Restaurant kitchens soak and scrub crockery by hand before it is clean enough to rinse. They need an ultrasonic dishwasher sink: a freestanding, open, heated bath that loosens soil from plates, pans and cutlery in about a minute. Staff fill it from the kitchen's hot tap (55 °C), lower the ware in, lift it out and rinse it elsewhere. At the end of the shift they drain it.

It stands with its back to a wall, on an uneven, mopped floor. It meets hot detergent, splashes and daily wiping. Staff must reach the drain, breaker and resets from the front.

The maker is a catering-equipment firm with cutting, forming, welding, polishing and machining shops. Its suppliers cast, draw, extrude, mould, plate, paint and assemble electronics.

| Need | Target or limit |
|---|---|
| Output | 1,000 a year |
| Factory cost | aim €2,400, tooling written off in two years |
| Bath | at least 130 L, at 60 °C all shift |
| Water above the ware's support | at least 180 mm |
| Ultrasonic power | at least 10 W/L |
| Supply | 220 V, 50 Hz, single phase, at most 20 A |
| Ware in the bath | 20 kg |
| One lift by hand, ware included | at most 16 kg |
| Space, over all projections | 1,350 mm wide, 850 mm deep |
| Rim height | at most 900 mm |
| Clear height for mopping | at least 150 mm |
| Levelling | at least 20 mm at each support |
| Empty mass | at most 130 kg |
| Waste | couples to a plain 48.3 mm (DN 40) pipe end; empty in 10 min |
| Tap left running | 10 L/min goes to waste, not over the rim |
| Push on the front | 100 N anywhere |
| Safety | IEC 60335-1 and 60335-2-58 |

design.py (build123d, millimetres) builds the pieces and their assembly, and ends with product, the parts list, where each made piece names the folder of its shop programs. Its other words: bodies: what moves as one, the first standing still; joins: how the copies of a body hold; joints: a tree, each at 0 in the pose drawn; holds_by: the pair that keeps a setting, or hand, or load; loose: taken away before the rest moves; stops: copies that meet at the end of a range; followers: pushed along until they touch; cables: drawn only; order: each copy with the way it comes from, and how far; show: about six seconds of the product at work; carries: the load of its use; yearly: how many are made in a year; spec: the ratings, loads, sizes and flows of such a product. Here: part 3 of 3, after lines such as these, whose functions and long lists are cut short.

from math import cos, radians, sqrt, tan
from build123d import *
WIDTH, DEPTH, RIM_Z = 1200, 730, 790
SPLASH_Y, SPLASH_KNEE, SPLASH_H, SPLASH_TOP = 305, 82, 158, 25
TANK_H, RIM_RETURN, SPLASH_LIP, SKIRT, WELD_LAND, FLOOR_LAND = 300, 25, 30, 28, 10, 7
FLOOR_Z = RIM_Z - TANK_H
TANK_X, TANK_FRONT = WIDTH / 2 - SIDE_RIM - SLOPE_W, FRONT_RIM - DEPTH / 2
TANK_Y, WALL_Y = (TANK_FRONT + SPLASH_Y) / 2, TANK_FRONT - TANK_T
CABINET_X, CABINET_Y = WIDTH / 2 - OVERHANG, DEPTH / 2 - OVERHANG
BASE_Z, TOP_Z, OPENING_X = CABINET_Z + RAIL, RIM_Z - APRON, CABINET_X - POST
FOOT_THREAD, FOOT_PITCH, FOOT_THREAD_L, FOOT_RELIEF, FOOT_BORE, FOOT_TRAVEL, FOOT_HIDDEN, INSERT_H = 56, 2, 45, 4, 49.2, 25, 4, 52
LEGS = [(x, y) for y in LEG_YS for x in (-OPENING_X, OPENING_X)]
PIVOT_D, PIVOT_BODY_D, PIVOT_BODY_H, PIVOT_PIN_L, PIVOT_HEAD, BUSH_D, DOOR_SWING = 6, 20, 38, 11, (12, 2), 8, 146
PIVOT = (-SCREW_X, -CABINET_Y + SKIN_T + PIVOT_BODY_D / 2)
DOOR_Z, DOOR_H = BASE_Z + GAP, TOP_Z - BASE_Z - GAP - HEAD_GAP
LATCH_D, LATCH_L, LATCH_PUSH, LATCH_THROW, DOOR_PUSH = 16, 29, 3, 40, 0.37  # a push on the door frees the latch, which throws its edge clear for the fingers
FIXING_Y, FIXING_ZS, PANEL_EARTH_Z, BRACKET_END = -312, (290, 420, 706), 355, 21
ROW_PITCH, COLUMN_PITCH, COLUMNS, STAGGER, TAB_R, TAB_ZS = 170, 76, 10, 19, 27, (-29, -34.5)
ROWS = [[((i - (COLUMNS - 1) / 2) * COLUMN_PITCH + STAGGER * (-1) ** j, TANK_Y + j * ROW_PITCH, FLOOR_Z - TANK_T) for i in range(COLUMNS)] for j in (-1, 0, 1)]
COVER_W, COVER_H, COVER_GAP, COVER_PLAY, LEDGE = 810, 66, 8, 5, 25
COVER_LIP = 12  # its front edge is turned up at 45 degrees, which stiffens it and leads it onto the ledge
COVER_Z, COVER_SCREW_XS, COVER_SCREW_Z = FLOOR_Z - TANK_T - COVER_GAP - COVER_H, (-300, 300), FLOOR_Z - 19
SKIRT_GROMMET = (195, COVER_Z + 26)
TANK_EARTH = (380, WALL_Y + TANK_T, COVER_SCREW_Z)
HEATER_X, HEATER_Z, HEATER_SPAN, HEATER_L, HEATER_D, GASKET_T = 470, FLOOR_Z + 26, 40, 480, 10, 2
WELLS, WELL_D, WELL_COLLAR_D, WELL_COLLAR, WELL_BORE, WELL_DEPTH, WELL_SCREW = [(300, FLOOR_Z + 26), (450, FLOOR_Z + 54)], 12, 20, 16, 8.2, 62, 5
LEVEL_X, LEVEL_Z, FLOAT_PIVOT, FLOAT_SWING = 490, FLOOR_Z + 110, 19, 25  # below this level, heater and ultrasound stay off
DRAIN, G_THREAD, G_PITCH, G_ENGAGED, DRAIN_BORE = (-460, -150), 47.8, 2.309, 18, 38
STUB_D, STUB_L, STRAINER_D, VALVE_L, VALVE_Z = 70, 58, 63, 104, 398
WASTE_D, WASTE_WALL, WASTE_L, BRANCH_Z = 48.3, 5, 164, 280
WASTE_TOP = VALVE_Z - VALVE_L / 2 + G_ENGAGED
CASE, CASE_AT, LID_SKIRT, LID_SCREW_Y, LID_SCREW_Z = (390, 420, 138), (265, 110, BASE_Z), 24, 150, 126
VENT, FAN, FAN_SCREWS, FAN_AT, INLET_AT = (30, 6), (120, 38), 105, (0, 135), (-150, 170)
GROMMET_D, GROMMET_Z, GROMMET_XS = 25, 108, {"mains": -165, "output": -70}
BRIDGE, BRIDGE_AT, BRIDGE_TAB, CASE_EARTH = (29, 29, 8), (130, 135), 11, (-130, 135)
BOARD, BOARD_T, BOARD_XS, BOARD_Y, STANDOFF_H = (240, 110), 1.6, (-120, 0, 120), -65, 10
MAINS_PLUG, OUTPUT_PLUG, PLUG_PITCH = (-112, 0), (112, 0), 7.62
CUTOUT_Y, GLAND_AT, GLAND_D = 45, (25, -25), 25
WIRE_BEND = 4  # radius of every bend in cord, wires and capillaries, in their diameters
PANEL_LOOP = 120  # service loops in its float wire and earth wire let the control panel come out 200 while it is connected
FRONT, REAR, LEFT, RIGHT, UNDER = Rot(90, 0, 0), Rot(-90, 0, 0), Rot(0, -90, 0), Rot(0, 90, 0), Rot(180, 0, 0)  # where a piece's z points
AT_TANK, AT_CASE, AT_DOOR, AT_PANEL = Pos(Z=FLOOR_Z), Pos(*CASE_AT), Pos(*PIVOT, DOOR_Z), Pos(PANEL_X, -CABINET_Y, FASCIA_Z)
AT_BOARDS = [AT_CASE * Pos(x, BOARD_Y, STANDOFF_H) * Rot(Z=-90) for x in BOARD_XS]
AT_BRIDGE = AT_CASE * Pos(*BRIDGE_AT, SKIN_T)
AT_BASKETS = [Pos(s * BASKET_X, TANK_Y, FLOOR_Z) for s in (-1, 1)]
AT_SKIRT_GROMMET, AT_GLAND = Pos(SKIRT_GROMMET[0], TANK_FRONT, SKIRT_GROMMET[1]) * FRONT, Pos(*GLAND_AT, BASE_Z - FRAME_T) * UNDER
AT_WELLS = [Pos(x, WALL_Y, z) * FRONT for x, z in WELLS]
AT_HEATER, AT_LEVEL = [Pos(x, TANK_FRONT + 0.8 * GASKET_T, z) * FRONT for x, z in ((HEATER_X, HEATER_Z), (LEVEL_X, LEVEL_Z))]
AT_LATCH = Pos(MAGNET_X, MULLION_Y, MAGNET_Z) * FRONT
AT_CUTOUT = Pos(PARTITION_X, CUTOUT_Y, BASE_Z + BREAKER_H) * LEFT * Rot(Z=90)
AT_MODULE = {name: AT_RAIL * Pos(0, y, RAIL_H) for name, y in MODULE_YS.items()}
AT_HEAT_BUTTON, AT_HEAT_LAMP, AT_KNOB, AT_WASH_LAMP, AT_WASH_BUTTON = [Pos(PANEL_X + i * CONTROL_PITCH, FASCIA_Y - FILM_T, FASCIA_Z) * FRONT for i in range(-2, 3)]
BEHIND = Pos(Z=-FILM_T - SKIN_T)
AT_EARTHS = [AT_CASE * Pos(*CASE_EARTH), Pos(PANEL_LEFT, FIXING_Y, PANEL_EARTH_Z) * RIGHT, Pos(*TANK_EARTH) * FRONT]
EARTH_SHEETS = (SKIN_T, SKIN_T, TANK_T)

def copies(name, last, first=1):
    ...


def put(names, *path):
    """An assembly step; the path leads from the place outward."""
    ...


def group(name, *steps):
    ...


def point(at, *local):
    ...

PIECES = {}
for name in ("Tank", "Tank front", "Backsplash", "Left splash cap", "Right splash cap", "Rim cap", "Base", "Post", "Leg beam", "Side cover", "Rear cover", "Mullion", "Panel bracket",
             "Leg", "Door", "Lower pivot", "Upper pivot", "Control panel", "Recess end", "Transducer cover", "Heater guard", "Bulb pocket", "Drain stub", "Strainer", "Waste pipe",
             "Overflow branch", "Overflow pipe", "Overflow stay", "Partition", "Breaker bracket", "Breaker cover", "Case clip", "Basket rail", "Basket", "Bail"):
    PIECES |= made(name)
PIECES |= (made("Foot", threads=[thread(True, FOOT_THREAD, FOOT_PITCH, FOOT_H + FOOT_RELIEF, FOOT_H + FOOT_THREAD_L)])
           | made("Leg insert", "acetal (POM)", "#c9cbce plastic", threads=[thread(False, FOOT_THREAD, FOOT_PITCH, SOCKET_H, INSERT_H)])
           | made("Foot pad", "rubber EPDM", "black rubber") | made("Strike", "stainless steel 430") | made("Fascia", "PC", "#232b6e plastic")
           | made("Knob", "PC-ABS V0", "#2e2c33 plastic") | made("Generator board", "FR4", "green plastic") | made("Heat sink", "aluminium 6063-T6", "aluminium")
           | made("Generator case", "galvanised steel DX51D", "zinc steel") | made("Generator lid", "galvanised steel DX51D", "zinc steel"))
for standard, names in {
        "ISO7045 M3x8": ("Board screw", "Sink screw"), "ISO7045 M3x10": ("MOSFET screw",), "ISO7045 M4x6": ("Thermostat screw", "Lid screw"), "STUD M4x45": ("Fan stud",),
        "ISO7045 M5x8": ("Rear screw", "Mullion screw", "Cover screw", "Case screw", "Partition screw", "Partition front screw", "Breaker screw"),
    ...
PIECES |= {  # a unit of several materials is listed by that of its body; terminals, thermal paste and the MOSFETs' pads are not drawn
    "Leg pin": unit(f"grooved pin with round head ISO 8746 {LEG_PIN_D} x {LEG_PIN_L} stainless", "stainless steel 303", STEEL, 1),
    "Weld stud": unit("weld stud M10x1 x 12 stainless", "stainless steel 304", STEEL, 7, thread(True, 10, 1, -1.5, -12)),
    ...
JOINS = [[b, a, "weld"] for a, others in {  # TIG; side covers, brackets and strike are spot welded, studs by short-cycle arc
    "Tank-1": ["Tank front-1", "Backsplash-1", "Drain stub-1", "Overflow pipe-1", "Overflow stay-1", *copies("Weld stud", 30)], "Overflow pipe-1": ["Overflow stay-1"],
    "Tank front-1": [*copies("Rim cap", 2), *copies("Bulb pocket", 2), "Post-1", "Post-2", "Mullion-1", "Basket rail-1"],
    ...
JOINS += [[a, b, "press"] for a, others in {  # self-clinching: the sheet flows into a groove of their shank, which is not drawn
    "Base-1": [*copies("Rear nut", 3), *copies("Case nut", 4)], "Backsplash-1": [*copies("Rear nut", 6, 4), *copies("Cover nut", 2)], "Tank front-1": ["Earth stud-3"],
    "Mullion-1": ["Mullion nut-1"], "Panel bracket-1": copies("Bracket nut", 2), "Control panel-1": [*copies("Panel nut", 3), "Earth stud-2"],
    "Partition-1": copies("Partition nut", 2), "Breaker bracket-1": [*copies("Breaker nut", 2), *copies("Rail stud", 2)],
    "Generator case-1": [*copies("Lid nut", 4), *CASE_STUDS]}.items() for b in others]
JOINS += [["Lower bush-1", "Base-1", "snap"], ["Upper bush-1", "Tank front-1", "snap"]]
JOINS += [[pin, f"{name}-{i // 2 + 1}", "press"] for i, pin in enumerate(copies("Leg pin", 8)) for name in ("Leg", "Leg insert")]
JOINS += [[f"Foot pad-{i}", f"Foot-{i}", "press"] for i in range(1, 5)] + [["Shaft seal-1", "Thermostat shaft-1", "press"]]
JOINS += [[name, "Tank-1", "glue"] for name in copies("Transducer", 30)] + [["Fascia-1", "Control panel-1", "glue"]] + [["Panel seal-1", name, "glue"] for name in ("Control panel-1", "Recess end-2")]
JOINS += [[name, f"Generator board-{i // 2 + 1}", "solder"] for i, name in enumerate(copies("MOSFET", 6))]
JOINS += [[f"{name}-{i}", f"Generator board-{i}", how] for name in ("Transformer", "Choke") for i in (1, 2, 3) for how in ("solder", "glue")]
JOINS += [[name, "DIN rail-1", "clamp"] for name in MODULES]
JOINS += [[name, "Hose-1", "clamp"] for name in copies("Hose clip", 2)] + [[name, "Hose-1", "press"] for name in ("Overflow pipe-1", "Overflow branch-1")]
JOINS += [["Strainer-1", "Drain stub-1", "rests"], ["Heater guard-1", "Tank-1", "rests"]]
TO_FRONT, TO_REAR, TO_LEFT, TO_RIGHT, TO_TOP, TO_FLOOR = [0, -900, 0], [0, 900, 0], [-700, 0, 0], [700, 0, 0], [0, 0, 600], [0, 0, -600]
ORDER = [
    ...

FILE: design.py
    {**put("@door", [0, -1, -12], TO_FRONT), "turn": {"at": [*PIVOT, TOP_Z], "axis": [1, 0, 0], "angle": -3}},
    put("Lower pivot-1", [0, 0, 15], TO_REAR), put("Pivot screw-1", TO_FRONT),
    put("Rear cover-1", TO_REAR), put(copies("Rear screw", 6), TO_REAR), put(["Strainer-1", "Heater guard-1"], TO_TOP),

    *[step for i in (1, 2) for step in (group(f"basket {i}", put(f"Basket-{i}"), put(copies("Bail", 2 * i, 2 * i - 1), TO_TOP)), put(f"@basket {i}", TO_TOP))],
]


def lead(colour, *corners, d=3):
    """A wire that runs straight from corner to corner, and takes each in an arc."""
    points = [Vector(p) for p in corners]
    ways = [(b - a).normalized() for a, b in zip(points, points[1:])]
    route, radius = [(points[0], ways[0])], WIRE_BEND * d
    for corner, before, after in zip(points[1:], ways, ways[1:]):
        half = radians(before.get_angle(after) / 2)
        reach, crown = radius * tan(half), corner + (after - before).normalized() * (radius / cos(half) - radius)
        route += [(corner - before * reach, before), (crown, (before + after).normalized()), (corner + after * reach, after)]
    route.append((points[-1], ways[-1]))
    return {"d": d, "finish": colour if colour == "copper" else f"{colour} rubber", "through": [["frame", list(p), list(w)] for p, w in route]}


def terminal(module, side, y=0):
    """From a terminal in the end of a rail module to behind the rail; side 1 is its top, -1 its bottom."""
    return [point(AT_MODULE[module], side * x, y, z) for x, z in ((42, 25), (60, 25), (58, -25))]


def link(a, b):
    return [*a, *b[::-1]]


def plug(at, place, side):
    """Upward from the mouth of a board's plug."""
    return [point(at, place[0], place[1] + side * PLUG_PITCH / 2, BOARD_T + z) for z in (15, 75)]


def bridge_tab(a, b):
    return [point(AT_BRIDGE, a * BRIDGE_TAB, b * BRIDGE_TAB, BRIDGE[2] + z) for z in (10, 60)]


def tab(at, side):
    return [point(at, side * 5, 0, -42), point(at, side * 5, -20, -44)]

def bundle(at, k, *steps):
    """Points of wire k of a bundle that runs along the z of a place."""
    return [point(at * Rot(Z=45 * k), 6, 0, z) for z in steps]


def outlet(name, k, *loop):
    """From inside the generator through a grommet into a loop, which lets the case be drawn out."""
    return [*bundle(AT_CASE * Pos(GROMMET_XS[name], -CASE[1] / 2, GROMMET_Z) * FRONT, k, -18, 30), *[(x, y, BASE_Z + 30 + 5 * k) for x, y in loop]]


def feed(k):
    """From the switchgear into the generator, and over its boards."""
    return [*outlet("mains", k, (150, -290), (100, -290))[::-1], point(AT_CASE, GROMMET_XS["mains"] + 5 * k, 60, GROMMET_Z)]


def harness(k, x):
    """From the switchgear, under the tank's skirt, and along it behind the control panel to x."""
    return [(50, TANK_FRONT + LEDGE + 10, COVER_Z - 16 - 3 * k), (55, WALL_Y - 14, COVER_Z - 14 - 3 * k), (x, WALL_Y - 30, FLOOR_Z - 10 - 3 * k)]


LIVE, NEUTRAL, SWITCHED, EARTH = "brown", "blue", "black", "#9ab520"
POLE_L, POLE_N, POLE_FAN, COIL = -12, -4, 4, 12  # a contactor's terminals
CORD_END = point(AT_GLAND, 0, 0, -25)
CORD_CORES = [CORD_END, point(AT_GLAND, 0, 0, -58), point(AT_GLAND, 37, 8, -58)]  # they leave the sheath straight, and arch down behind the rail
EARTH_LOOP = [(50 + x, WALL_Y - y, PANEL_EARTH_Z) for x, y in ((0, 0), (PANEL_LOOP, 0), (PANEL_LOOP, 50))]
FLOAT_LOOP = [point(AT_WASH_BUTTON, -PANEL_LOOP, y, -44) for y in (25, -20)]
LUGS = [[point(at, -4.5, 0, t + 0.5), point(at, -20, 0, t + 12)] for at, t in zip(AT_EARTHS, EARTH_SHEETS)]
HEATER_PINS = [[point(AT_HEATER, s * HEATER_SPAN / 2, y, z) for y, z in ((0, 31), (-20, 42))] for s in (-1, 1)]
LEVEL_TABS = [[point(AT_LEVEL, s * 5, y, z) for y, z in ((0, 24), (-12, 32))] for s in (-1, 1)]
CUTOUT_TABS = [[point(AT_CUTOUT, 0, s * 10, z) for z in (-37, -65)] for s in (-1, 1)]
THERMOSTAT_TABS = [[point(AT_KNOB * BEHIND, s * 10, y, z) for y, z in ((0, -41), (-25, -52))] for s in (-1, 1)]
FAN_LEADS = [[point(AT_CASE, FAN_AT[0] + FAN[0] / 2 + x, FAN_AT[1] - 45 + 4 * s, z) for x, z in ((0, 30), (20, 60))] for s in (-1, 1)]
CABLES = [
    lead("black", (GLAND_AT[0], CABINET_Y + 120, 8), (GLAND_AT[0], CABINET_Y - 60, 20), point(AT_GLAND, 0, 0, 85), CORD_END, d=15),
    # The cord is wired to the wall; its cores go to the breaker and the earth block, and the breaker feeds the live and neutral blocks
    *[lead(colour, *CORD_CORES, *end[::-1], d=4) for colour, end in ((LIVE, terminal("Breaker", -1, -9)), (NEUTRAL, terminal("Breaker", -1, 9)), (EARTH, terminal("Earth block", -1)))],
    *[lead(colour, *link(terminal("Breaker", 1, y), terminal(block, 1)), d=4) for colour, block, y in ((LIVE, "Live block", -9), (NEUTRAL, "Neutral block", 9))],
    *[lead(colour, *link(terminal(block, 1), terminal(name, 1, y)), d=4) for name in ("Heat contactor", "Wash contactor")
      for colour, block, y in ((LIVE, "Live block", POLE_L), (NEUTRAL, "Neutral block", POLE_N))],
    # Earth: generator, control panel and tank each have a stud; the covers are bonded by their screws, and no wire lies behind the door
    *[lead(EARTH, *terminal("Earth block", 1), *way, *lug[::-1], d=4) for way, lug in zip(
        ([(50, -150, PANEL_EARTH_Z), *feed(0)], EARTH_LOOP, harness(0, TANK_EARTH[0] - 50)), LUGS)],
    # Heater: contactor, cut-out, element and back
    lead(SWITCHED, *link(terminal("Heat contactor", -1, POLE_L), CUTOUT_TABS[0]), d=4), lead(SWITCHED, *CUTOUT_TABS[1], *harness(1, HEATER_X - 40), *HEATER_PINS[0][::-1], d=4),
    lead(NEUTRAL, *terminal("Heat contactor", -1, POLE_N), *harness(2, HEATER_X), *HEATER_PINS[1][::-1], d=4),
    # Controls: fuse and level switch feed both buttons, which carry only a coil and a lamp each
    lead(LIVE, *link(terminal("Live block", 1), terminal("Fuse", 1))), lead(LIVE, *terminal("Fuse", -1), *harness(3, LEVEL_X + 20), *LEVEL_TABS[1][::-1]),
    lead(SWITCHED, *LEVEL_TABS[0], *FLOAT_LOOP, *tab(AT_WASH_BUTTON, -1)[::-1]), lead(SWITCHED, *link(tab(AT_WASH_BUTTON, -1), tab(AT_HEAT_BUTTON, -1))),
    *[lead(NEUTRAL, *link(terminal(name, -1, COIL), terminal("Neutral block", -1))) for name in ("Heat contactor", "Wash contactor")],
    lead(NEUTRAL, *terminal("Neutral block", 1), *harness(4, 370), *tab(AT_WASH_LAMP, 1)[::-1]), lead(NEUTRAL, *link(tab(AT_WASH_LAMP, 1), tab(AT_HEAT_LAMP, 1))),
    # Red button, thermostat, then red lamp and coil
    lead(SWITCHED, *link(tab(AT_HEAT_BUTTON, 1), THERMOSTAT_TABS[0])), lead(SWITCHED, *link(THERMOSTAT_TABS[1], tab(AT_HEAT_LAMP, -1))),
    lead(SWITCHED, *terminal("Heat contactor", 1, COIL), *harness(5, 270), *THERMOSTAT_TABS[1][::-1]),
    # Green button, then green lamp and coil
    lead(SWITCHED, *link(tab(AT_WASH_BUTTON, 1), tab(AT_WASH_LAMP, -1))), lead(SWITCHED, *terminal("Wash contactor", 1, COIL), *harness(6, HEATER_X), *tab(AT_WASH_BUTTON, 1)[::-1]),
    # Ultrasound: two poles of its contactor feed the rectifier and the boards; the third feeds the fan from the fuse
    *[lead(colour, *terminal("Wash contactor", -1, y), *feed(k), *end[::-1], d=d) for colour, y, k, end, d in (
        (SWITCHED, POLE_L, 2, bridge_tab(1, 1), 4), (NEUTRAL, POLE_N, 4, bridge_tab(-1, -1), 4), (SWITCHED, POLE_FAN, 6, FAN_LEADS[0], 3))],
    lead(LIVE, *link(terminal("Fuse", -1), terminal("Wash contactor", 1, POLE_FAN))), lead(NEUTRAL, *link(FAN_LEADS[1], bridge_tab(-1, -1))),
    *[lead(colour, *link(bridge_tab(-side, side), plug(at, MAINS_PLUG, side))) for colour, side in (("red", 1), ("black", -1)) for at in AT_BOARDS],
    # Capillaries, without the coils that take up their spare length
    lead("copper", point(AT_KNOB * BEHIND, 22, 0, -17), point(AT_KNOB, 45, -20, -12), point(AT_WELLS[0], 0, 8, 45), point(AT_WELLS[0], 0, 0, WELL_COLLAR + 1), d=1.2),
    lead("copper", point(AT_CUTOUT, -8, 0, -30), point(AT_CUTOUT, -8, 0, -60), *harness(7, 350), point(AT_WELLS[1], -30, 0, 42), point(AT_WELLS[1], 0, 0, WELL_COLLAR + 1), d=1.2),
]
for i, (at, row) in enumerate(zip(AT_BOARDS, ROWS)):  # each board drives one row, wired in parallel from tab to tab; the leads are tied up between the transducers, above the cover's lip
    for k, (colour, side, z) in enumerate((("red", -1, TAB_ZS[0]), ("black", 1, TAB_ZS[1])), 2 * i):
        tabs = [(x, y + side * (TAB_R + 2), top + z) for x, y, top in row]
        CABLES += [lead(colour, *plug(at, OUTPUT_PLUG, side), *outlet("output", k, (300, -230)), (SKIRT_GROMMET[0] + 40, WALL_Y - 30, COVER_Z - 25),
                        *bundle(AT_SKIRT_GROMMET, k, 25, -20), *[(SKIRT_GROMMET[0], y, COVER_Z + COVER_LIP + 10) for y in (TANK_FRONT + 60, tabs[7][1] + side * 8)], tabs[7]),
                   *[lead(colour, a, b, d=2.5) for a, b in zip(tabs, tabs[1:])]]

product = {
    "name": "Ultrasonic dishwasher",
    "yearly": 1000,
    "pieces": PIECES,
    "bodies": {
        "frame": ["Base-1"],
        "door": ["Door-1", "Lower pivot-1", "Upper pivot-1", "Pivot shim-1", "Pivot screw-1", "Strike-1"], "plunger": ["Magnet-1"], "float": ["Float-1"],
        "heat button": ["Heat button cap-1"], "wash button": ["Wash button cap-1"], "knob": ["Knob-1", "Knob nut-1", "Knob screw-1", "Thermostat shaft-1", "Shaft seal-1"], "ball": ["Valve lever-1"],
        **{f"basket {i}": [f"Basket-{i}", *copies("Bail", 2 * i, 2 * i - 1)] for i in (1, 2)},
        **{f"foot {i}": [f"Foot-{i}", f"Foot pad-{i}"] for i in range(1, 5)}},
    "joins": JOINS,
    "joints": [
        {"name": "door", "type": "hinge", "on": "frame", "moves": "door", "at": [*PIVOT, DOOR_Z], "axis": [0, 0, -1], "range": [-DOOR_PUSH, DOOR_SWING], "holds_by": ["Magnet-1", "Strike-1"]},
        {"name": "latch", "type": "slide", "on": "frame", "moves": "plunger", "at": point(AT_LATCH), "axis": [0, -1, 0], "range": [-LATCH_PUSH, LATCH_THROW]},
        {"name": "water level", "type": "hinge", "on": "frame", "moves": "float", "at": point(AT_LEVEL, 0, 0, -FLOAT_PIVOT), "axis": [1, 0, 0], "range": [0, FLOAT_SWING], "holds_by": "load"},
        {"name": "heat", "type": "slide", "on": "frame", "moves": "heat button", "at": point(AT_HEAT_BUTTON), "axis": [0, 1, 0], "range": [0, 3]},
        {"name": "wash", "type": "slide", "on": "frame", "moves": "wash button", "at": point(AT_WASH_BUTTON), "axis": [0, 1, 0], "range": [0, 3]},
        {"name": "temperature", "type": "hinge", "on": "frame", "moves": "knob", "at": point(AT_KNOB), "axis": [0, 1, 0], "range": [-180, 90], "holds_by": ["Thermostat-1", "Thermostat shaft-1"]},
        {"name": "drain", "type": "hinge", "on": "frame", "moves": "ball", "at": [*DRAIN, VALVE_Z], "axis": [1, 0, 0], "range": [0, 90], "holds_by": ["Drain valve-1", "Valve lever-1"]},
        *[{"name": f"basket {i}", "type": "slide", "on": "frame", "moves": f"basket {i}", "at": point(at), "axis": [0, 0, 1], "range": [0, TANK_H + 20], "loose": True}
          for i, at in enumerate(AT_BASKETS, 1)],
        # A foot stands at the end of its working range, with ten turns engaged; with the corner jacked up it screws right out
        *[{"name": f"level {i}", "type": "screw", "on": "frame", "moves": f"foot {i}", "at": [x, y, 0], "axis": [0, 0, 1], "pitch": FOOT_PITCH,
           "range": [0, 360 * FOOT_TRAVEL / FOOT_PITCH]} for i, (x, y) in enumerate(LEGS, 1)]],
    "stops": [{"joint": "door", "at": -DOOR_PUSH, "between": ["Strike-1", "Latch-1"]}, {"joint": "door", "at": DOOR_SWING, "between": ["Door-1", "Post-1"]}],
    "followers": [{"joint": "latch", "between": ["Magnet-1", "Strike-1"], "toward": 1}],
    "cables": CABLES,
    "order": ORDER,
    "carries": [{"on": ["Tank-1"], "newtons": 1550}, {"on": ["Basket-1"], "newtons": 120}, {"on": ["Basket-2"], "newtons": 120}],
    "spec": {"size": [WIDTH, None, RIM_Z + SPLASH_H], "volts": 220, "watts": 3900, "hot": {"Heater-1": 110}, "mates": [["Drain stub-1", "G1 1/2"]],
             # The valve holds the bath up to the overflow's mouth; what rises above it passes the shut valve by design
             "flows": [{"of": "water", "bar": 0.03, "in": [*DRAIN, FLOOR_Z - 25], "out": [*DRAIN, WASTE_TOP - WASTE_L + 5], "open": {"drain": 90}, "shut": {"drain": 0}, "bore": 32}]},
    "show": [{"move": {"water level": FLOAT_SWING, "heat": 3, "temperature": 40}, "seconds": 0.8}, {"move": {"wash": 3}, "seconds": 0.4}, {"light": True, "seconds": 1},
             {"move": {"heat": 0, "wash": 0}, "seconds": 0.3}, {"light": False, "seconds": 0.1},
             {"move": {"basket 1": TANK_H + 20, "basket 2": TANK_H + 20}, "seconds": 1.4},
             {"move": {"door": -DOOR_PUSH}, "seconds": 0.2}, {"move": {"door": 105}, "seconds": 1.2}, {"move": {"drain": 90, "water level": 0}, "seconds": 0.9}],
}
